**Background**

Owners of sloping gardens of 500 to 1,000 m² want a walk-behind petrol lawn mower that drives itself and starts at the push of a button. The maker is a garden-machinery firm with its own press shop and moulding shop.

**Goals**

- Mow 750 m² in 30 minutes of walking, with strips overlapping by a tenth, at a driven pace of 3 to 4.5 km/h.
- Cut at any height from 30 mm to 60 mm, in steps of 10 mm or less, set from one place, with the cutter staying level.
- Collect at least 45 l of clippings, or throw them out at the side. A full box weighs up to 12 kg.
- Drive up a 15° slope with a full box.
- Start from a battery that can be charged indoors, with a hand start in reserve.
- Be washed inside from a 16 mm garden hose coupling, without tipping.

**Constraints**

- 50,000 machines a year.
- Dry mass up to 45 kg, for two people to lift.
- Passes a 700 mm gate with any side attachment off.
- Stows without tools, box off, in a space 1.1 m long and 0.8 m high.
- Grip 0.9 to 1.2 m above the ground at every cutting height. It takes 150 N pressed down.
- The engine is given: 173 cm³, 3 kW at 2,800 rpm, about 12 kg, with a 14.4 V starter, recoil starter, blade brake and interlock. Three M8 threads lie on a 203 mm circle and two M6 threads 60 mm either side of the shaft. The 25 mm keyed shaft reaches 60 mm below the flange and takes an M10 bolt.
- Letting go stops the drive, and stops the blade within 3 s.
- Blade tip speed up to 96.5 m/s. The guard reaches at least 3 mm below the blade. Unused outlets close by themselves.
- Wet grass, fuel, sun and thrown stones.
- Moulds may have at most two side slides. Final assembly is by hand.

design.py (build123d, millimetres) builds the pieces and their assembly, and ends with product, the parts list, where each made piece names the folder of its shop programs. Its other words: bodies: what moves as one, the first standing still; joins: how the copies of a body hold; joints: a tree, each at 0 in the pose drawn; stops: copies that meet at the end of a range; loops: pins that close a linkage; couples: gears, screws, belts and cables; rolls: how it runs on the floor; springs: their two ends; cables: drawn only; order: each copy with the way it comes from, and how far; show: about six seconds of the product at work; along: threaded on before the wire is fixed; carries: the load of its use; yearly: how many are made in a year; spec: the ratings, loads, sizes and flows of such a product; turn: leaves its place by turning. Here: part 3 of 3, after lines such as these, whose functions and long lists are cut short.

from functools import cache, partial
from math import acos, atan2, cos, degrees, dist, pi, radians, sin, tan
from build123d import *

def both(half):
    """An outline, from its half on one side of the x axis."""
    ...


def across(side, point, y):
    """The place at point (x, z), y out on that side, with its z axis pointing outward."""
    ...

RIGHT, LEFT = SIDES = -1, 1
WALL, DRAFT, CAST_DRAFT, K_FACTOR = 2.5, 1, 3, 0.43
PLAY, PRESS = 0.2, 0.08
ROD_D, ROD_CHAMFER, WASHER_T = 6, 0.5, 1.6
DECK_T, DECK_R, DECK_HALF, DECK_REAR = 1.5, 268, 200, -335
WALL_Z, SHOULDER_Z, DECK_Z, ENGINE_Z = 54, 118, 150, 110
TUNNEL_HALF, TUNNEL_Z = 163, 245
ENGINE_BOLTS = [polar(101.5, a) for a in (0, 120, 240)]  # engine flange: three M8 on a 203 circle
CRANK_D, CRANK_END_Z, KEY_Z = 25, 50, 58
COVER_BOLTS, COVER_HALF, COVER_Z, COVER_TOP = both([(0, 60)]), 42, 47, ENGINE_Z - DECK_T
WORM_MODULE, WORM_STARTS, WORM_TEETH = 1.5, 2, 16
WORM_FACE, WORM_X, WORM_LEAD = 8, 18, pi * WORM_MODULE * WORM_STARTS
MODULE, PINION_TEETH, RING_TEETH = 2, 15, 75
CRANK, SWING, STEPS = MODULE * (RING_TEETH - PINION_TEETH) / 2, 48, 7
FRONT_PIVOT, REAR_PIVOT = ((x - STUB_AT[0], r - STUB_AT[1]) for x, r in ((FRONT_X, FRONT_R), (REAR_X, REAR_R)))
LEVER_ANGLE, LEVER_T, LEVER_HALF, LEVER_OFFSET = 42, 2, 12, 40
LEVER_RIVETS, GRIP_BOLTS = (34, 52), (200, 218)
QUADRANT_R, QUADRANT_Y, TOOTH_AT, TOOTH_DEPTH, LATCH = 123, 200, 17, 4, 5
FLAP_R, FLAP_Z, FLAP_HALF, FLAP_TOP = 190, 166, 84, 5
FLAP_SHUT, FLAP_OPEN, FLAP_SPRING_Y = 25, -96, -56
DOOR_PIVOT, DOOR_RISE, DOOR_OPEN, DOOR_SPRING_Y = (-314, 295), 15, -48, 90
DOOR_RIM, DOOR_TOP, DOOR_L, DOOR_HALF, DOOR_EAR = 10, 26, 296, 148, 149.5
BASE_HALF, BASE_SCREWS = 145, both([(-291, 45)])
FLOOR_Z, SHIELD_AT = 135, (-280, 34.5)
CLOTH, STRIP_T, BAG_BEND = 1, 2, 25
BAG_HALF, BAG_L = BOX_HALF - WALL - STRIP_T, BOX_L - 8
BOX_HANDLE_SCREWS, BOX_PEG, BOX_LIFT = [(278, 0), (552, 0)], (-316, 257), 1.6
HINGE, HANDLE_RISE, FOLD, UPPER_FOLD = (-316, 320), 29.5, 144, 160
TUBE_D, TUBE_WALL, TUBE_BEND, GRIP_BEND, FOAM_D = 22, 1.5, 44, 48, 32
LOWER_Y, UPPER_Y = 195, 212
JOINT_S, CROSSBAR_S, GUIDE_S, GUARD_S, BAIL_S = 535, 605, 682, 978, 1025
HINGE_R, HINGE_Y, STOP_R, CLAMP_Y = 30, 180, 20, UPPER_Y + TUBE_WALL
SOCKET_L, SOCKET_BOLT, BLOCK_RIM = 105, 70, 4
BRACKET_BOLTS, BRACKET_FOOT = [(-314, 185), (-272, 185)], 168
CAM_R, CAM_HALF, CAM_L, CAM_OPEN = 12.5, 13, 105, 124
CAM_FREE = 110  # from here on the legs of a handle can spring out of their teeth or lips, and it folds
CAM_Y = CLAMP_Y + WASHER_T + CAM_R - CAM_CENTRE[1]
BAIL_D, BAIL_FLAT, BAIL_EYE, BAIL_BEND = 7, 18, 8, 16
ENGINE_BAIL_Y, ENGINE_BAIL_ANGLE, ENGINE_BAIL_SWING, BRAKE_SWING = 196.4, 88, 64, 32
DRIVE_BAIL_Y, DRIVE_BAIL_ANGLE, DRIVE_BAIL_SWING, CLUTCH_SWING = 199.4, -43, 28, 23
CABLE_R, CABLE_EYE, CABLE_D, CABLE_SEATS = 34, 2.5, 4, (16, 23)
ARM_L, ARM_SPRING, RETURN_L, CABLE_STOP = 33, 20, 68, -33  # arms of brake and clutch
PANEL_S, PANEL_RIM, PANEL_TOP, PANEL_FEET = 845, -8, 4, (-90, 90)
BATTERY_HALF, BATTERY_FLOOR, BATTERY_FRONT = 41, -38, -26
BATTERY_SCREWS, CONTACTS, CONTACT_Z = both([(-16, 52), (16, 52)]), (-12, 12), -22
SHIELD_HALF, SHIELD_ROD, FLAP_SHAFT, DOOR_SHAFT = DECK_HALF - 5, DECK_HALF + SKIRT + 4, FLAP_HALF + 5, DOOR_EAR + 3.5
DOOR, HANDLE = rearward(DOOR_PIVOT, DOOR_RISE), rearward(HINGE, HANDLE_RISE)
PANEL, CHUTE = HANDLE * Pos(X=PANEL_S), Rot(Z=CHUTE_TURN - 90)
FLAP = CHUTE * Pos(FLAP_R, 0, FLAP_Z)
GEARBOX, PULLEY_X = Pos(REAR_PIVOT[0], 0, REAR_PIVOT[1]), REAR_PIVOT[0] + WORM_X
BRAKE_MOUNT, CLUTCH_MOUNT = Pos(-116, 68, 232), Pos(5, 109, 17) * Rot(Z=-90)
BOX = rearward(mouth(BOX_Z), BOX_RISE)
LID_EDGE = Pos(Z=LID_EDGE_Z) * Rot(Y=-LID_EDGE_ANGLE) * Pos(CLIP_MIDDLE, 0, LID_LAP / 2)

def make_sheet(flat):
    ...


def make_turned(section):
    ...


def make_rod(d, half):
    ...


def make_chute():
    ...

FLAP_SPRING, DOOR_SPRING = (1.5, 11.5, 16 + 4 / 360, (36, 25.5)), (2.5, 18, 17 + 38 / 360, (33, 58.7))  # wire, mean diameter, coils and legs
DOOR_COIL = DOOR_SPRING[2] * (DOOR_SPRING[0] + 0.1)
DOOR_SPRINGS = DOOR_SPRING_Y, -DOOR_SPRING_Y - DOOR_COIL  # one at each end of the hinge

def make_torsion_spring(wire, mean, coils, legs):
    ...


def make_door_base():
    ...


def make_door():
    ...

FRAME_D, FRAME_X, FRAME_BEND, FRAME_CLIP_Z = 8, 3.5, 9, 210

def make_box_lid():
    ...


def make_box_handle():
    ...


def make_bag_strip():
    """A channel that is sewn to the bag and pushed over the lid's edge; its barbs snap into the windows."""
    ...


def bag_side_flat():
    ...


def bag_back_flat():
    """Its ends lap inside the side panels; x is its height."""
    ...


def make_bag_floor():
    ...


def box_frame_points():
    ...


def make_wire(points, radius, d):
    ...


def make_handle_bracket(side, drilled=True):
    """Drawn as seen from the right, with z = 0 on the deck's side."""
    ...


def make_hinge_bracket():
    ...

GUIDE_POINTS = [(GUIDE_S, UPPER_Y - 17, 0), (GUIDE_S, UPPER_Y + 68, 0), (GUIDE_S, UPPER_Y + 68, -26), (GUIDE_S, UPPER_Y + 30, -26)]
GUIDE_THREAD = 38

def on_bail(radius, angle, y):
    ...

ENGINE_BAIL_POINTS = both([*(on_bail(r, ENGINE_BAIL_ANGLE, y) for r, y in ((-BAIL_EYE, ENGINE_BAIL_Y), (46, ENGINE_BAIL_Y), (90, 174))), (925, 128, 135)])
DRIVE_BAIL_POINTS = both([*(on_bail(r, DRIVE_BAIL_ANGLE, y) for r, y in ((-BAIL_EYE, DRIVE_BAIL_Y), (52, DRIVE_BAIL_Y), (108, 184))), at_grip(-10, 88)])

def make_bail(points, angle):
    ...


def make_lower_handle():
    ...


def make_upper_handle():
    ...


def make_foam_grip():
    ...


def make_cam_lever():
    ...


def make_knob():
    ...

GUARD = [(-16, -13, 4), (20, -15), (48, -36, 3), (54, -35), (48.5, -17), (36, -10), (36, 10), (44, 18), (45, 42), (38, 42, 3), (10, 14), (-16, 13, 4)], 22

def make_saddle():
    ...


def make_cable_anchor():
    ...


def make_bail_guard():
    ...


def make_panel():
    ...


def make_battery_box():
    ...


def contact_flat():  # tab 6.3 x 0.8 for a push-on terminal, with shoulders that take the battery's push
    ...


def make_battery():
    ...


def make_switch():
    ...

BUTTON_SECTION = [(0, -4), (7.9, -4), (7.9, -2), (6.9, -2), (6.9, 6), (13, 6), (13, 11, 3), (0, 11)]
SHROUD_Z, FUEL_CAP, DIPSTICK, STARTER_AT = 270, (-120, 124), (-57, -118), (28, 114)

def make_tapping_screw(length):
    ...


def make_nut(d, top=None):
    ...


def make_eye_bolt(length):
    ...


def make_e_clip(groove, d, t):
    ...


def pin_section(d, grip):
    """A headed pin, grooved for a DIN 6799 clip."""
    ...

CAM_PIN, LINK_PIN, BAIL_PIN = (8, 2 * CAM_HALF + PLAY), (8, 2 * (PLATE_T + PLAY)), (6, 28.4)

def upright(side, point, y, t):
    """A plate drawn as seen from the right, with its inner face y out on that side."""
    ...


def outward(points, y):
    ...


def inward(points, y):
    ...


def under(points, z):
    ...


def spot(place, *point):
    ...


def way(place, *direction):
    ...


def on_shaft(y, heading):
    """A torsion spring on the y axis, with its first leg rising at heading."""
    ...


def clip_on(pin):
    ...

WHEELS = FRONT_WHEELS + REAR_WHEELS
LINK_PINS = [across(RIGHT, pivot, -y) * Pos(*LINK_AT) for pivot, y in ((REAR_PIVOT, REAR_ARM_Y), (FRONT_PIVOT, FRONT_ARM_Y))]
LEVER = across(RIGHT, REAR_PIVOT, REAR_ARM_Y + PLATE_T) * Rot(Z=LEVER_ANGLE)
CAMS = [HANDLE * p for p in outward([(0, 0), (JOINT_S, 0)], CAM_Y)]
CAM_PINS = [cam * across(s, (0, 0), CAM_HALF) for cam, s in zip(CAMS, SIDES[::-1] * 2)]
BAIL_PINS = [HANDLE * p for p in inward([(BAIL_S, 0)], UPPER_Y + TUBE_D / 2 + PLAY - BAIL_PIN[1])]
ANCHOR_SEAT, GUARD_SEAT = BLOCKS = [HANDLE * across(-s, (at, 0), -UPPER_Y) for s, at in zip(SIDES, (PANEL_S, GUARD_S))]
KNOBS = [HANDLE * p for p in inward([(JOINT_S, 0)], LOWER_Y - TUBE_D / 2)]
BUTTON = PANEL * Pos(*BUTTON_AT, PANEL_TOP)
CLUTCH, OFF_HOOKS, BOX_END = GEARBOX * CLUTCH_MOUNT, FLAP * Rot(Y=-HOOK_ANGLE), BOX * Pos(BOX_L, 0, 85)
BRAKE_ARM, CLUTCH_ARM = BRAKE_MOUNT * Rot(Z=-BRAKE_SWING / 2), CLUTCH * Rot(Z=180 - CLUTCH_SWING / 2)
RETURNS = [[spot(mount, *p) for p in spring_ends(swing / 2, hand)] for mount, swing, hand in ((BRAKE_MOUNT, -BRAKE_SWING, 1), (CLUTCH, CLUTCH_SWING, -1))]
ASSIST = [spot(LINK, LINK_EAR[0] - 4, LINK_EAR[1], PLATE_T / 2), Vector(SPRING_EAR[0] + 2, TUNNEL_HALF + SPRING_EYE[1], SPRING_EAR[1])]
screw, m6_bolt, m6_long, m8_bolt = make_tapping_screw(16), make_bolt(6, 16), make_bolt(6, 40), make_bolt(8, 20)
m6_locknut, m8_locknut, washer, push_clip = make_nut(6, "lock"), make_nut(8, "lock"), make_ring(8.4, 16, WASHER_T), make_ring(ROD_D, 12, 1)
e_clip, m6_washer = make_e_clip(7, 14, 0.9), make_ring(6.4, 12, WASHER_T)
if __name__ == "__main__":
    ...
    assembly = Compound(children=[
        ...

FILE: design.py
        *[FLAP * p for p in outward([(0, 0)], FLAP_HALF + 1 + PLAY)] * push_clip,  # Flap clip
        FLAP * on_shaft(FLAP_SPRING_Y, 21.8) * make_torsion_spring(*FLAP_SPRING),  # Flap spring-1
        CHUTE * make_chute(),  # Side chute-1

        Pos() * make_door_base(),  # Door base-1
        *[Pos(*p, TUNNEL_Z + WALL) for p in BASE_SCREWS] * screw,  # Base screw
        DOOR * make_door(),  # Rear door-1
        DOOR * Rot(X=90) * make_rod(ROD_D, DOOR_SHAFT),  # Door shaft-1

        *[DOOR * p for p in outward([(0, 0)], DOOR_EAR + PLAY)] * push_clip,  # Door clip
        *[DOOR * on_shaft(y, 70.1) for y in DOOR_SPRINGS] * make_torsion_spring(*DOOR_SPRING),  # Door spring
        BOX * make_box_lid(),  # Box top-1
        DOOR * make_box_handle(),  # Box handle-1
        *[DOOR * p for p in under(BOX_HANDLE_SCREWS, DOOR_RIM - WALL)] * screw,  # Box screw
        BOX * make_wire(box_frame_points(), FRAME_BEND, FRAME_D),  # Box frame-1
        *[BOX * upright(s, (0, 0), BAG_HALF - CLOTH, CLOTH) for s in SIDES] * make_sheet(bag_side_flat()),  # Bag side
        BOX * Pos(X=BAG_L) * Rot(Y=-90) * make_sheet(bag_back_flat()),  # Bag back-1
        BOX * make_bag_floor(),  # Bag floor-1
        *[BOX * LID_EDGE * Pos(Y=s * BAG_HALF) * Rot(Z=90 - 90 * s) for s in SIDES] * make_bag_strip(),  # Bag strip

        across(RIGHT, (0, 0), TUNNEL_HALF) * make_handle_bracket(RIGHT),  # Right handle bracket-1
        across(LEFT, (0, 0), TUNNEL_HALF) * make_handle_bracket(LEFT),  # Left handle bracket-1
        *outward(BRACKET_BOLTS, TUNNEL_HALF + 4) * m8_bolt,  # Bracket bolt
        *inward(BRACKET_BOLTS, TUNNEL_HALF - DECK_T) * m8_locknut,  # Bracket nut
        *[HANDLE * p for p in outward([(0, 0)], HINGE_Y)] * make_hinge_bracket(),  # Hinge bracket
        *[HANDLE * p for p in inward([(SOCKET_BOLT, 0)], HINGE_Y)] * m6_long,  # Socket bolt
        *[HANDLE * p for p in outward([(SOCKET_BOLT, 0)], 2 * LOWER_Y - HINGE_Y)] * m6_locknut,  # Socket nut
        HANDLE * make_lower_handle(),  # Lower handle-1
        HANDLE * make_upper_handle(),  # Upper handle-1
        HANDLE * make_foam_grip(),  # Foam grip-1
        *[HANDLE * across(s, (JOINT_S, 0), LOWER_Y) * Rot(Z=90 - 90 * s) for s in SIDES] * make_saddle(),  # Saddle
        *CAMS * make_cam_lever(),  # Cam lever
        *CAM_PINS * make_turned(pin_section(*CAM_PIN)),  # Cam pin
        *[p * clip_on(CAM_PIN) for p in CAM_PINS] * e_clip,  # Cam clip
        *[p * Pos(Z=CLAMP_Y - CAM_Y) for p in CAMS] * washer,  # Cam washer
        *CAMS[:2] * make_eye_bolt(75),  # Hinge eye bolt

        *CAMS[2:] * make_eye_bolt(60),  # Joint eye bolt

        *inward([HINGE], TUNNEL_HALF) * m8_locknut,  # Hinge nut
        *KNOBS * make_knob(),  # Knob
        *[p * Pos(Z=3.5) for p in KNOBS] * make_nut(8),  # Knob nut
        HANDLE * make_bail(ENGINE_BAIL_POINTS, ENGINE_BAIL_ANGLE),  # Engine bail-1
        HANDLE * make_bail(DRIVE_BAIL_POINTS, DRIVE_BAIL_ANGLE),  # Drive bail-1
        *BAIL_PINS * make_turned(pin_section(*BAIL_PIN)),  # Bail pin
        *[p * clip_on(BAIL_PIN) for p in BAIL_PINS] * make_e_clip(5, 11, 0.7),  # Bail clip
        GUARD_SEAT * make_bail_guard(),  # Bail guard-1
        ANCHOR_SEAT * make_cable_anchor(),  # Cable anchor-1
        *[p * under([(0, 0)], -TUBE_D / 2)[0] for p in BLOCKS] * m6_long,  # Block bolt
        *[p * Pos(Z=GUARD[1]) for p in BLOCKS] * m6_locknut,  # Block nut
        HANDLE * make_wire(GUIDE_POINTS, FRAME_BEND, ROD_D),  # Rope guide-1
        HANDLE * outward([(GUIDE_S, 0)], UPPER_Y + TUBE_D / 2)[1] * make_nut(6),  # Guide nut-1
        HANDLE * inward([(GUIDE_S, 0)], UPPER_Y - TUBE_D / 2)[1] * make_nut(6, "dome"),  # Cap nut-1
        PANEL * make_panel(),  # Control panel-1
        *[PANEL * p for p in under(both([(s, UPPER_Y) for s in PANEL_FEET]), -TUBE_D / 2)] * make_tapping_screw(32),  # Panel screw
        PANEL * make_battery_box(),  # Battery box-1
        *[PANEL * p for p in under(BATTERY_SCREWS, PANEL_RIM - WALL)] * screw,  # Battery box screw
        *[PANEL * across(RIGHT, (BATTERY_FRONT - 1, CONTACT_Z), -y - 0.4) for y in CONTACTS] * make_sheet(contact_flat()),  # Contact
        PANEL * make_battery(),  # Battery-1
        BUTTON * make_switch(),  # Start switch-1
        BUTTON * make_turned(BUTTON_SECTION),  # Start button-1
    ])


# The product

def copies(names, *numbers):
    return [f"{name}-{n}" for name in names.split(", ") for n in numbers or [1]]


def made(material, finish, names, **more):
    return {name: {"folder": name.lower().replace(" ", "_"), "material": material, "finish": finish, **more} for name in names.split(", ")}


def bought(what, names, **more):
    return {name: {"bought": what, **more} for name in names.split(", ")}


def thread(d, pitch, start, length, male=False, along=(0, 0, 1)):
    return {"male": male, "d": d, "pitch": pitch, "from": start, "to": Vector(start) + Vector(along) * length}


def joint(name, on, place, axis, kind="hinge", **more):
    return {"name": name, "type": kind, "on": on, "moves": name, "at": place.position, "axis": way(place, *axis), **more}


def stop(name, at, *pair):
    return {"joint": name, "at": at, "between": pair}


def put(names, source=None, *numbers, **more):
    return {"put": copies(names, *numbers), **({"from": source, "travel": 120} if source else {}), **more}


def each_side(names, sign=1, count=1, travel=60):
    """Odd copies from the right and even ones from the left, or with sign -1 the other way round."""
    return [put(name, (0, sign * s, 0), *range(k + 1, 2 * count + 1, 2), travel=travel) for name in names.split(", ") for k, s in enumerate(SIDES)]


def group(name, source, *steps, travel=300, **more):
    return {"group": name, "steps": steps}, {"put": ["@" + name], "from": source, "travel": travel, **more}


def rocked(angle):
    return {"at": GEARBOX.position, "axis": ACROSS, "angle": angle}


def wheel_steps(n):
    end, k, out = "Front" if n < 3 else "Rear", 2 - n % 2, way(WHEELS[n - 1], *UP)
    return group(f"wheel {n}", out, put(f"{end} wheel", None, k), put(f"{end} tyre", out, k),
                 put("Bearing inner ring, Bearing outer ring", -out, n), put("Bearing inner ring, Bearing outer ring", out, n + 4), travel=80)


def clamp_steps(n):
    cam, bolt = CAMS[n - 1], "Hinge eye bolt" if n < 3 else "Joint eye bolt"
    return group(f"clamp {n}", way(cam, *UP), put("Cam lever", None, n), put(bolt, way(cam, *DOWN), 2 - n % 2), put("Cam pin", way(CAM_PINS[n - 1], *UP), n),
                 put("Cam clip", way(cam, *BACK), n), put("Cam washer", way(cam, *DOWN), n), travel=100)


def down_handle(y, n):
    """The run of a cable under the left tube."""
    return [[body, spot(HANDLE, s, -y, n), -UP_TUBE] for body, s in (("upper handle", PANEL_S - 125), ("lower handle", JOINT_S - 60), ("lower handle", 230))]


def over_hinge(y):
    return [["lower handle", spot(HANDLE, 110, -y, -12), -UP_TUBE], ["frame", (HINGE[0], y, HINGE[1] + HINGE_R + 6), AHEAD]]


def control_cable(bail, angle, y, seat, arm, mount, hand, place, *via):
    start = [bail, spot(HANDLE, *on_bail(CABLE_R, angle, BAIL_D / 2 - y)), -UP_TUBE + Vector(TO_RIGHT) / 3]
    sheath = [["upper handle", spot(PANEL, s, 17 - UPPER_Y, -seat), -UP_TUBE] for s in (110, -55)]
    ends = [["frame", spot(mount, CABLE_STOP - 3, hand * ARM_L, 4), way(mount, *AHEAD)], [arm, spot(place, 0, ARM_L, 3), way(mount, *AHEAD)]]
    return {"d": CABLE_D, "finish": "black plastic", "through": [start, *sheath, *down_handle(190, -seat - 3), *via, *ends]}


def lead(start, heading, k):
    starter = [["frame", (-90, 174 + 2 * k, 222), AHEAD], ["frame", (STARTER_AT[0] + 8 * k, STARTER_AT[1] + 36, 195), TO_RIGHT]]
    return {"d": 3, "finish": "black rubber", "through": [["upper handle", start, heading], *down_handle(184 + 2 * k, -32), *over_hinge(172 + 2 * k), *starter]}


UP, DOWN, AHEAD, BACK, ACROSS, TO_RIGHT = (0, 0, 1), (0, 0, -1), (1, 0, 0), (-1, 0, 0), (0, 1, 0), (0, -1, 0)
ABOVE, BENEATH, UP_TUBE = way(HANDLE, *UP), way(HANDLE, *DOWN), way(HANDLE, *AHEAD)
ENGINE = "petrol engine 173 cm3, 3 kW at 2800 rpm, with blade brake, interlock and 14.4 V starter motor"
TRANSMISSION, SWITCH = "mower worm gearbox 8:1 with clutch and 12 mm cross shaft", "snap-in push button switch 19 mm, 24 V 50 A"
GREY, LIGHT, DARK, RED = "#6a6e73 plastic", "#d5d7da plastic", "#35373a plastic", "#c0281e plastic"
HANDS = (1, "right"), (2, "left")
WHEEL_NAMES = [f"{end} {hand} wheel" for end in ("front", "rear") for _, hand in HANDS]
WHEEL_PARTS = [[*copies(f"{end} wheel, {end} tyre, {end} hub cap", k)] for end in ("Front", "Rear") for k in (1, 2)]
SWITCH_TABS, CONTACT_TABS = [spot(BUTTON, 0, y, -30) for y in (-4, 4)], [spot(PANEL, BATTERY_FRONT - 13, y, CONTACT_Z) for y in CONTACTS]

product = {
    "name": "Self-propelled petrol lawn mower with electric start",
    "yearly": 50000,
    "pieces": {
        **made("steel DC01", "#c0281e paint", "Deck"),
        **made("mild steel S235", "#55585c paint", "Lower handle, Upper handle"),
        **made("mild steel S235", "zinc steel", "Front axle, Rear axle, Front arm, Rear arm, Front bracket, Rear bracket, Height link, Flap holder, Blade washer, "
               "Shield rod, Flap shaft, Door shaft, Box frame, Engine bail, Drive bail"),
        **made("mild steel S235", "zinc steel", "Rope guide", threads=[thread(6, 1, GUIDE_POINTS[0], GUIDE_THREAD, True, ACROSS)]),
        **made("cold-heading steel C10C", "zinc steel", "Front stub, Rear stub, Link pin, Cam pin, Bail pin"),
        **made("alloy steel 42CrMo4", "black paint", "Blade, Height lever"),
        **made("spring steel", "zinc steel", "Return spring, Assist spring"),
        **made("stainless spring steel 301", "stainless steel", "Flap spring, Door spring"),
        **made("sintered steel", "blackened steel", "Blade adapter, Right pinion, Left pinion"),
        **made("sintered bronze", "bronze", "Axle sleeve"),
        **made("brass C360", "brass", "Wash port", threads=[thread(12, 1.75, (0, 0, -12), 11, True)]),
        **made("brass C260", "brass", "Contact"),
        **made("aluminium A380", "aluminium", "Right handle bracket, Left handle bracket, Hinge bracket"),
        **made("PP", GREY, "Baffle, Belt cover, Front wheel, Fascia, Side flap, Side chute, Door base, Rear door, Box top, Control panel, Battery box"),
        **made("PP", LIGHT, "Front hub cap, Rear hub cap, Front inner cover, Rear inner cover, Fascia bridge, Box handle, Bag strip"),
        **made("PP", LIGHT, "Fascia cover", set=True),
        **made("PP-GF30", GREY, "Rear wheel"),
        **made("PA6-GF30", DARK, "Saddle, Knob, Bail guard, Cable anchor, Cam lever, Height grip"),
        **made("TPE", "black rubber", "Front tyre, Rear tyre"),
        **made("rubber EPDM", "black rubber", "Trailing shield"),
        **made("foam", "black foam", "Foam grip"),
        **made("fabric", "light grey fabric", "Bag side, Bag back, Bag floor"),
        **bought(ENGINE, "Engine block", finish="aluminium", material="aluminium", grams=9000,
                 threads=[thread(8, 1.25, (*p, ENGINE_Z), 26) for p in ENGINE_BOLTS] + [thread(6, 1, (*p, ENGINE_Z), 26) for p in COVER_BOLTS]),
        **bought(ENGINE, "Crankshaft", finish="steel", material="steel", threads=[thread(10, 1.5, (0, 0, CRANK_END_Z), 35)]),
        **bought(ENGINE, "Engine shroud, Air filter", finish=GREY, material="PA6-GF30", grams=500),
        **bought(ENGINE, "Starter hood", finish=RED, material="PA6-GF30", grams=400),
        **bought(ENGINE, "Rope grip, Fuel cap, Dipstick, Spark plug", finish=DARK, material="PA6-GF30", grams=40),
        **bought(ENGINE, "Muffler guard, Starter motor", finish="blackened steel", material="steel", grams=700),
        **bought(ENGINE, "Valve cover", finish="zinc steel", material="steel", grams=100),
        **bought(ENGINE, "Brake arm", finish="zinc steel", material="steel"),
        **bought(TRANSMISSION, "Gearbox", finish="aluminium", material="aluminium", grams=700),
        **bought(TRANSMISSION, "Input pulley, Drive shaft, Clutch arm", finish="steel", material="steel"),
        **bought(SWITCH, "Start switch", finish=DARK, material="PA6", grams=15),
        **bought(SWITCH, "Start button", finish=RED, material="PA6", grams=4),
        **bought("lithium battery pack 14.4 V 2 Ah with protection, thermistor and fuse", "Battery", finish=DARK, material="ABS", grams=320),
        **bought("V-belt Z 28.5, 10 x 747 Ld", "V-belt", finish="black rubber", material="rubber", grams=50),
        **bought("parallel key DIN 6885 A 8x7x25", "Key", finish="steel", material="steel"),
        **bought("push-on retaining clip for 6 mm shaft", "Shield clip, Flap clip, Door clip", finish="zinc steel", material="spring steel"),
        **bought("eye bolt DIN 444 M8x75", "Hinge eye bolt", finish="zinc steel", material="steel", threads=[thread(8, 1.25, (0, 0, -45), -30, True)]),
        **bought("eye bolt DIN 444 M8x60", "Joint eye bolt", finish="zinc steel", material="steel", threads=[thread(8, 1.25, (0, 0, -30), -30, True)]),
        **bought("BEARING 6001-2RS", "Bearing inner ring, Bearing outer ring", finish="steel", material="steel"),
        **bought("ISO4017 M6x16", "Cover bolt, Front bolt, Rear bolt, Grip bolt"), **bought("ISO4017 M6x20", "Stay bolt"),
        **bought("ISO4017 M6x40", "Socket bolt, Block bolt"),
        **bought("ISO4017 M8x20", "Engine bolt, Bracket bolt"),
        **bought("ISO4017 M10x40", "Blade bolt"),
        **bought("ISO7040 M6", "Front nut, Rear nut, Grip nut, Socket nut, Block nut, Stay nut"),
        **bought("ISO7040 M8", "Wheel nut, Bracket nut, Hinge nut"),
        **bought("ISO4032 M8", "Knob nut"), **bought("ISO4032 M6", "Guide nut"), **bought("DIN1587 M6", "Cap nut"), **bought("ISO4035 M12", "Wash port nut"),
        **bought("ISO7089 M8", "Wheel washer, Cam washer"), **bought("ISO7089 M6", "Cover washer"),
        **bought("large washer ISO 7093, 6.4 x 18 x 1.6", "Stay washer", finish="zinc steel", material="steel"),
        **bought("TAPPING 4.8x16", "Fascia screw, Bridge screw, Holder screw, Base screw, Box screw, Battery box screw, Cover screw"),
        **bought("TAPPING 4.8x32", "Panel screw"), **bought("TAPPING 4.8x9.5", "Baffle screw"), **bought("ORING 12x2.5", "Wash port seal"),
        **bought("DIN6799 9", "Pinion clip"), **bought("DIN6799 7", "Link clip, Cam clip"), **bought("DIN6799 5", "Bail clip"),
        **bought("hardened parallel pin ISO 8734 4x16", "Drive pin", finish="steel", material="steel"), **bought("RIVET 6x6", "Lever rivet"),
    },
    "bodies": {
        "frame": ["Deck-1"],
        "blade": copies("Crankshaft, Key, Blade adapter, Blade, Blade washer, Blade bolt"),
        "pulley": ["Input pulley-1"],
        "drive shaft": ["Drive shaft-1"] + copies("Drive pin, Pinion clip", 1, 2), "right pinion": ["Right pinion-1"], "left pinion": ["Left pinion-1"],
        "height": copies("Rear axle, Link pin, Link clip") + copies("Wheel washer, Wheel nut", 3, 4) + copies("Bearing inner ring", 3, 4, 7, 8)
        + copies("Rear arm, Rear stub, Axle sleeve, Rear inner cover, Lever rivet", 1, 2),
        "latch": copies("Height lever, Height grip") + copies("Grip bolt, Grip nut", 1, 2),
        "front axle": ["Front axle-1", "Link pin-2", "Link clip-2"] + copies("Front arm, Front stub, Front inner cover, Wheel washer, Wheel nut", 1, 2) + copies("Bearing inner ring", 1, 2, 5, 6),
        "link": ["Height link-1"],
        **{name: WHEEL_PARTS[k] + copies("Bearing outer ring", k + 1, k + 5) for k, name in enumerate(WHEEL_NAMES)},
        "flap": ["Side flap-1"], "chute": ["Side chute-1"], "door": ["Rear door-1"], "shield": copies("Trailing shield, Shield rod") + copies("Shield clip", 1, 2),
        "box": copies("Box top, Box handle, Box frame, Bag back, Bag floor") + copies("Box screw, Bag side, Bag strip", 1, 2),
        "lower handle": ["Lower handle-1"] + copies("Hinge bracket, Socket bolt, Socket nut, Saddle, Cam pin, Cam clip, Cam washer, Hinge eye bolt, Hinge nut", 1, 2),
        "upper handle": copies("Upper handle, Foam grip, Bail guard, Cable anchor, Rope guide, Guide nut, Cap nut, Control panel, Battery box, Battery, Start switch")
        + copies("Joint eye bolt, Knob, Knob nut, Bail pin, Bail clip, Block bolt, Block nut, Contact", 1, 2) + copies("Cam pin, Cam clip, Cam washer", 3, 4)
        + copies("Panel screw, Battery box screw", 1, 2, 3, 4),
        **{f"cam {n}": copies("Cam lever", n) for n in (1, 2, 3, 4)},
        "engine bail": ["Engine bail-1"], "drive bail": ["Drive bail-1"], "brake": ["Brake arm-1"], "clutch": ["Clutch arm-1"], "button": ["Start button-1"],
    },
    "joins": [
        *([f"{end} arm-{k}", other, "weld"] for end in ("Front", "Rear") for k in (1, 2) for other in (f"{end} axle-1", f"{end} stub-{k}")),  # MIG
        *([f"{end} inner cover-{k}", f"{end} stub-{k}", "press"] for end in ("Front", "Rear") for k in (1, 2)),
        *([tyre, wheel, "overmould"] for wheel, tyre, _ in WHEEL_PARTS),
        *([cap, wheel, "snap"] for wheel, _, cap in WHEEL_PARTS),
        *([f"Bearing outer ring-{n + 1}", WHEEL_PARTS[n % 4][0], "press"] for n in range(8)),
        *([f"{name} clip-{k}", f"{name} {rod}-1", "clamp"] for name, rod in (("Shield", "rod"), ("Flap", "shaft"), ("Door", "shaft")) for k in (1, 2)),
        *([f"Knob nut-{k}", f"Knob-{k}", "press"] for k in (1, 2)),
        *([f"Contact-{k}", "Battery box-1", "press"] for k in (1, 2)),
        *([f"Bag strip-{k}", "Box top-1", "snap"] for k in (1, 2)),
        *([f"Bag side-{k}", other, "sew"] for k in (1, 2) for other in (f"Bag strip-{k}", "Bag back-1", "Bag floor-1")), ["Bag back-1", "Bag floor-1", "sew"],
        ["Box top-1", "Box frame-1", "snap"], ["Battery-1", "Battery box-1", "snap"], ["Start switch-1", "Control panel-1", "snap"],
        ["Foam grip-1", "Upper handle-1", "press"], ["Trailing shield-1", "Shield rod-1", "press"], ["Fascia cover-1", "Fascia-1", "stake"],
    ],
    "joints": [
        joint("blade", "frame", Pos(Z=ENGINE_Z + 20), DOWN),
        joint("pulley", "frame", GEARBOX * Pos(WORM_X, 0, -22), DOWN),
        joint("height", "frame", GEARBOX, TO_RIGHT, range=[0, SWING], after={"latch": LATCH}, holds_by=["Height lever-1", "Right handle bracket-1"]),
        joint("latch", "height", LEVER * Pos(LEVER_RIVETS[1] + 8, 0, LEVER_T / 2), TO_RIGHT, range=[0, LATCH], flexes="Height lever-1"),
        joint("front axle", "frame", Pos(FRONT_PIVOT[0], 0, FRONT_PIVOT[1]), TO_RIGHT),
        joint("link", "height", LINK_PINS[0], UP),
        *(joint(name, "height", GEARBOX, ACROSS) for name in ("drive shaft", "right pinion", "left pinion")),
        *(joint(name, "front axle" if k < 2 else "height", Pos(WHEELS[k].position), ACROSS) for k, name in enumerate(WHEEL_NAMES)),
        joint("flap", "frame", FLAP, ACROSS, range=[FLAP_OPEN, FLAP_SHUT]),
        joint("chute", "frame", OFF_HOOKS, AHEAD, "slide", range=[0, 350], loose=True, after={"flap": FLAP_OPEN}),
        joint("shield", "frame", across(RIGHT, SHIELD_AT, 0), UP, slack=True),
        joint("door", "frame", DOOR, ACROSS, range=[DOOR_OPEN, 90]),
        joint("box", "frame", BOX_END, AHEAD, "turn-slide", about=TO_RIGHT, range={"turn": [0, BOX_LIFT], "slide": [0, 400]}, loose=True, after={"door": DOOR_OPEN, "box.turn": BOX_LIFT}),
        joint("lower handle", "frame", HANDLE, TO_RIGHT, range=[0, FOLD], after={"cam 1": CAM_FREE, "cam 2": CAM_FREE}, holds_by=["Hinge bracket-1", "Left handle bracket-1"]),
        joint("upper handle", "lower handle", HANDLE * Pos(X=JOINT_S), ACROSS, range=[0, UPPER_FOLD],
              after={"cam 3": CAM_FREE, "cam 4": CAM_FREE, "lower handle": FOLD}, holds_by=["Upper handle-1", "Saddle-1"]),
        *(joint(f"cam {k + 1}", "lower handle" if k < 2 else "upper handle", cam, TO_RIGHT, range=[0, CAM_OPEN], holds_by=copies("Cam lever, Cam washer", k + 1)) for k, cam in enumerate(CAMS)),
        joint("engine bail", "upper handle", HANDLE * Pos(X=BAIL_S), ACROSS, range=[0, ENGINE_BAIL_SWING], holds_by="hand"),
        joint("drive bail", "upper handle", HANDLE * Pos(X=BAIL_S), ACROSS, range=[0, DRIVE_BAIL_SWING], holds_by="hand", posed=True),
        joint("brake", "frame", BRAKE_ARM, UP),
        joint("clutch", "frame", CLUTCH_ARM, UP),
        joint("button", "upper handle", BUTTON, DOWN, "slide", range=[0, 3]),
    ],
    "stops": [
        *(stop("height", at, "Height lever-1", "Right handle bracket-1") for at in (0, SWING)),
        *(stop("lower handle", at, "Hinge bracket-1", "Left handle bracket-1") for at in (0, FOLD)), stop("upper handle", 0, "Upper handle-1", "Saddle-1"),
        stop("engine bail", 0, "Engine bail-1", "Bail guard-1"), stop("engine bail", ENGINE_BAIL_SWING, "Engine bail-1", "Foam grip-1"),
        stop("drive bail", 0, "Drive bail-1", "Foam grip-1"), stop("drive bail", DRIVE_BAIL_SWING, "Drive bail-1", "Bail guard-1"),
        stop("door", 90, "Rear door-1", "Baffle-1"), stop("door", DOOR_OPEN, "Rear door-1", "Door base-1"),
        *(stop("flap", at, "Side flap-1", "Deck-1") for at in (FLAP_OPEN, FLAP_SHUT)),
    ],
    "loops": [{"between": ["link", "front axle"], "at": LINK_PINS[1].position, "axis": ACROSS}],
    "couples": [
        {"follows": "pulley", "drive": "blade", "between": ["Input pulley-1", "Blade adapter-1"], "belt": "V-belt-1"},
        {"follows": "drive shaft", "drive": "pulley", "ratio": WORM_STARTS / WORM_TEETH, "between": ["Drive shaft-1", "Input pulley-1"]},
        *({"follows": f"{hand} pinion", "drive": "drive shaft", "ratio": 1, "between": [f"{hand.title()} pinion-1", f"Drive pin-{k}"]} for k, hand in HANDS),
        *({"follows": f"rear {hand} wheel", "drive": f"{hand} pinion", "ratio": PINION_TEETH / RING_TEETH, "between": [f"Rear wheel-{k}", f"{hand.title()} pinion-1"]} for k, hand in HANDS),
        {"follows": "brake", "drive": "engine bail", "ratio": BRAKE_SWING / ENGINE_BAIL_SWING, "cable": True},
        {"follows": "clutch", "drive": "drive bail", "ratio": CLUTCH_SWING / DRIVE_BAIL_SWING, "cable": True},
    ],
    "rolls": {"along": AHEAD, "wheels": [[name, parts[1]] for name, parts in zip(WHEEL_NAMES, WHEEL_PARTS)], "driven_by": "rear right wheel"},

    "springs": [
        *({"copy": f"Return spring-{k + 1}", "from": [arm, RETURNS[k][0]], "to": ["frame", RETURNS[k][1]]} for k, arm in enumerate(("brake", "clutch"))),
        {"copy": "Assist spring-1", "from": ["link", ASSIST[0]], "to": ["frame", ASSIST[1]]},
        {"copy": "Flap spring-1", "from": ["frame", spot(FLAP, -22, FLAP_SPRING_Y + 26, -13)], "to": ["flap", spot(FLAP, 33, FLAP_SPRING_Y, 7)]},
        *({"copy": f"Door spring-{k + 1}", "from": ["frame", spot(DOOR, -45, y + DOOR_COIL, -39)], "to": ["door", spot(DOOR, 19, y, 26)]} for k, y in enumerate(DOOR_SPRINGS)),
    ],
    "cables": [
        control_cable("engine bail", ENGINE_BAIL_ANGLE, ENGINE_BAIL_Y, CABLE_SEATS[0], "brake", BRAKE_MOUNT, 1, BRAKE_ARM, *over_hinge(166)),
        control_cable("drive bail", DRIVE_BAIL_ANGLE, DRIVE_BAIL_Y, CABLE_SEATS[1], "clutch", CLUTCH, -1, CLUTCH_ARM, ["frame", (-361, 190, 152), (0.6, 0, -0.8)]),
        lead(CONTACT_TABS[0], -UP_TUBE, -1),  # battery minus to starter
        lead(SWITCH_TABS[1], BENEATH, 1),  # button to starter
        {"d": 3, "finish": "red rubber", "through": [["upper handle", CONTACT_TABS[1], -UP_TUBE], ["upper handle", spot(PANEL, -20, 56, -36), UP_TUBE], ["upper handle", SWITCH_TABS[0], ABOVE]]},  # battery plus to button
    ],
    "order": [
        put("Deck"), put("Wash port", UP), put("Wash port seal", UP), put("Wash port nut", DOWN), put("Baffle", DOWN, travel=250), *each_side("Baffle screw", -1, 2, 20),
        *group("rear axle", (-0.27, 0, -1), put("Rear axle"), *each_side("Rear arm, Rear stub"), put("Gearbox, Input pulley, Drive shaft, Clutch arm", (0.866, 0, -0.5), turn=rocked(20)),
               put("Return spring", AHEAD, 2), put("Stay nut", BACK, travel=20), turn=rocked(-20)),
        put("Rear bracket", UP, 1, 2), *each_side("Axle sleeve"), *each_side("Rear bolt", count=2), *each_side("Rear nut", -1, 2, 20), put("Stay washer", UP, travel=40), put("Stay bolt", UP, travel=40),
        put("Right handle bracket", TO_RIGHT), put("Left handle bracket", ACROSS), *each_side("Bracket bolt", count=2), *each_side("Bracket nut", -1, 2),
        put("Height lever", TO_RIGHT), put("Lever rivet", TO_RIGHT, 1, 2), put("Height grip", TO_RIGHT), put("Grip bolt", ACROSS, 1, 2, travel=30), put("Grip nut", TO_RIGHT, 1, 2),
        *group("front axle", UP, put("Front axle"), *each_side("Front bracket, Front arm, Front stub")),
        put("Front nut", AHEAD, 1, 2, 3, 4), put("Front bolt", DOWN, 1, 2, 3, 4),
        put("Link pin", TO_RIGHT, 1, 2, travel=20), put("Height link", ACROSS), put("Link clip", BACK, 1, 2, travel=20), put("Assist spring", ACROSS),
        *group("fascia", UP, put("Fascia"), put("Fascia bridge", UP), put("Bridge screw", DOWN, 1, 2), put("Fascia cover", UP)), put("Fascia screw", DOWN, 1, 2, 3, 4),
        put("Flap holder", UP), put("Holder screw", UP, 1, 2), put("Side chute", way(OFF_HOOKS, *AHEAD)), put("Side flap", UP), put("Flap spring", UP),
        put("Flap shaft", way(FLAP, *ACROSS), travel=185), *(put("Flap clip", way(FLAP, 0, s, 0), k + 1, travel=15) for k, s in enumerate(SIDES)),
        put("Engine block, Crankshaft, Engine shroud, Starter hood, Rope grip, Fuel cap, Dipstick, Air filter, Muffler guard, Valve cover, Spark plug, Starter motor, Brake arm", UP, travel=300),
        put("Return spring", ACROSS), put("Engine bolt", DOWN, 1, 2, 3), put("Key", AHEAD, travel=15), put("Blade adapter", DOWN), put("V-belt", in_place="wound"),
        put("Belt cover", DOWN), put("Cover washer", DOWN, 1, 2), put("Cover bolt", DOWN, 1, 2), put("Cover screw", DOWN), put("Blade", DOWN), put("Blade washer", DOWN), put("Blade bolt", DOWN),
        put("Trailing shield", DOWN), put("Shield rod", TO_RIGHT, travel=450), put("Drive pin", AHEAD, 1, 2, travel=20), *each_side("Shield clip, Front inner cover, Rear inner cover"),
        put("Right pinion", TO_RIGHT), put("Left pinion", ACROSS), put("Pinion clip", BACK, 1, 2, travel=25),
        *(step for n in (1, 2, 3, 4) for step in wheel_steps(n)), *each_side("Wheel washer, Wheel nut", count=2), *each_side("Front hub cap, Rear hub cap"),
        {"group": "box", "steps": [put("Box top"), put("Box handle", way(DOOR, *UP)), put("Box screw", way(DOOR, *DOWN), 1, 2), put("Box frame", way(BOX, *AHEAD), travel=700),
                                   *group("bag", way(BOX, *DOWN), put("Bag back"), *each_side("Bag side, Bag strip", -1), put("Bag floor", way(BOX, *DOWN)))]},
        {"put": ["@box"], "path": [(0, 0, 20), (-400, 0, 0)]},
        *group("door", UP, put("Door base"), put("Door spring", (-1, 0, 2), 1, 2), put("Rear door", BACK), put("Door shaft", TO_RIGHT, travel=350), *each_side("Door clip", -1)), put("Base screw", UP, 1, 2),
        *each_side("Hinge bracket", -1), put("Lower handle", UP_TUBE, travel=150), *each_side("Socket bolt", travel=45), *each_side("Socket nut, Saddle", -1),
        *clamp_steps(1), *clamp_steps(2), *(put("Hinge nut", None, k + 1, path=[(0, -10.5 * s, 0), (0, 0, 60)]) for k, s in enumerate(SIDES)),
        *group("upper handle", UP_TUBE, put("Upper handle"), put("Foam grip", along="Upper handle-1"), put("Cable anchor", TO_RIGHT), put("Bail guard", ACROSS),
               *each_side("Block bolt", -1), *each_side("Block nut"), *group("rope guide", TO_RIGHT, put("Rope guide"), put("Guide nut", ACROSS)), put("Cap nut", ACROSS),
               *group("panel", ABOVE, put("Control panel"), put("Start switch, Start button", ABOVE), put("Battery box", BENEATH), put("Battery box screw", BENEATH, 1, 2, 3, 4), put("Contact", UP_TUBE, 1, 2, travel=140)),
               put("Panel screw", BENEATH, 1, 2, 3, 4), put("Drive bail", UP_TUBE + BENEATH), put("Engine bail", ABOVE + UP_TUBE / 2), *each_side("Bail pin"), put("Bail clip", -UP_TUBE, 1, 2, travel=20)),
        *clamp_steps(3), *clamp_steps(4), *(step for k in (1, 2) for step in group(f"knob {k}", way(KNOBS[k - 1], *UP), put("Knob", None, k), put("Knob nut", way(KNOBS[k - 1], *UP), k), travel=40)),
        put("Battery", UP_TUBE, travel=150),
    ],
    "show": [
        {"move": {"drive bail": DRIVE_BAIL_SWING}, "seconds": 0.4}, {"move": {"engine bail": ENGINE_BAIL_SWING}, "seconds": 0.8}, {"move": {"button": 3}, "seconds": 0.4},
        {"move": {"button": 0, "drive bail": 0}, "seconds": 0.6}, {"move": {"blade": 7200}, "seconds": 4, "steady": True},
    ],
    "carries": [{"on": ["Box frame-1"], "newtons": 120}],
    "spec": {"size": [1680, None, 1010], "grams": 38000, "volts": 14.4, "mates": [["Deck-1", "PCD 203"]], "loads": [{"joint": "drive shaft", "newton_metres": 7.5}]},
}
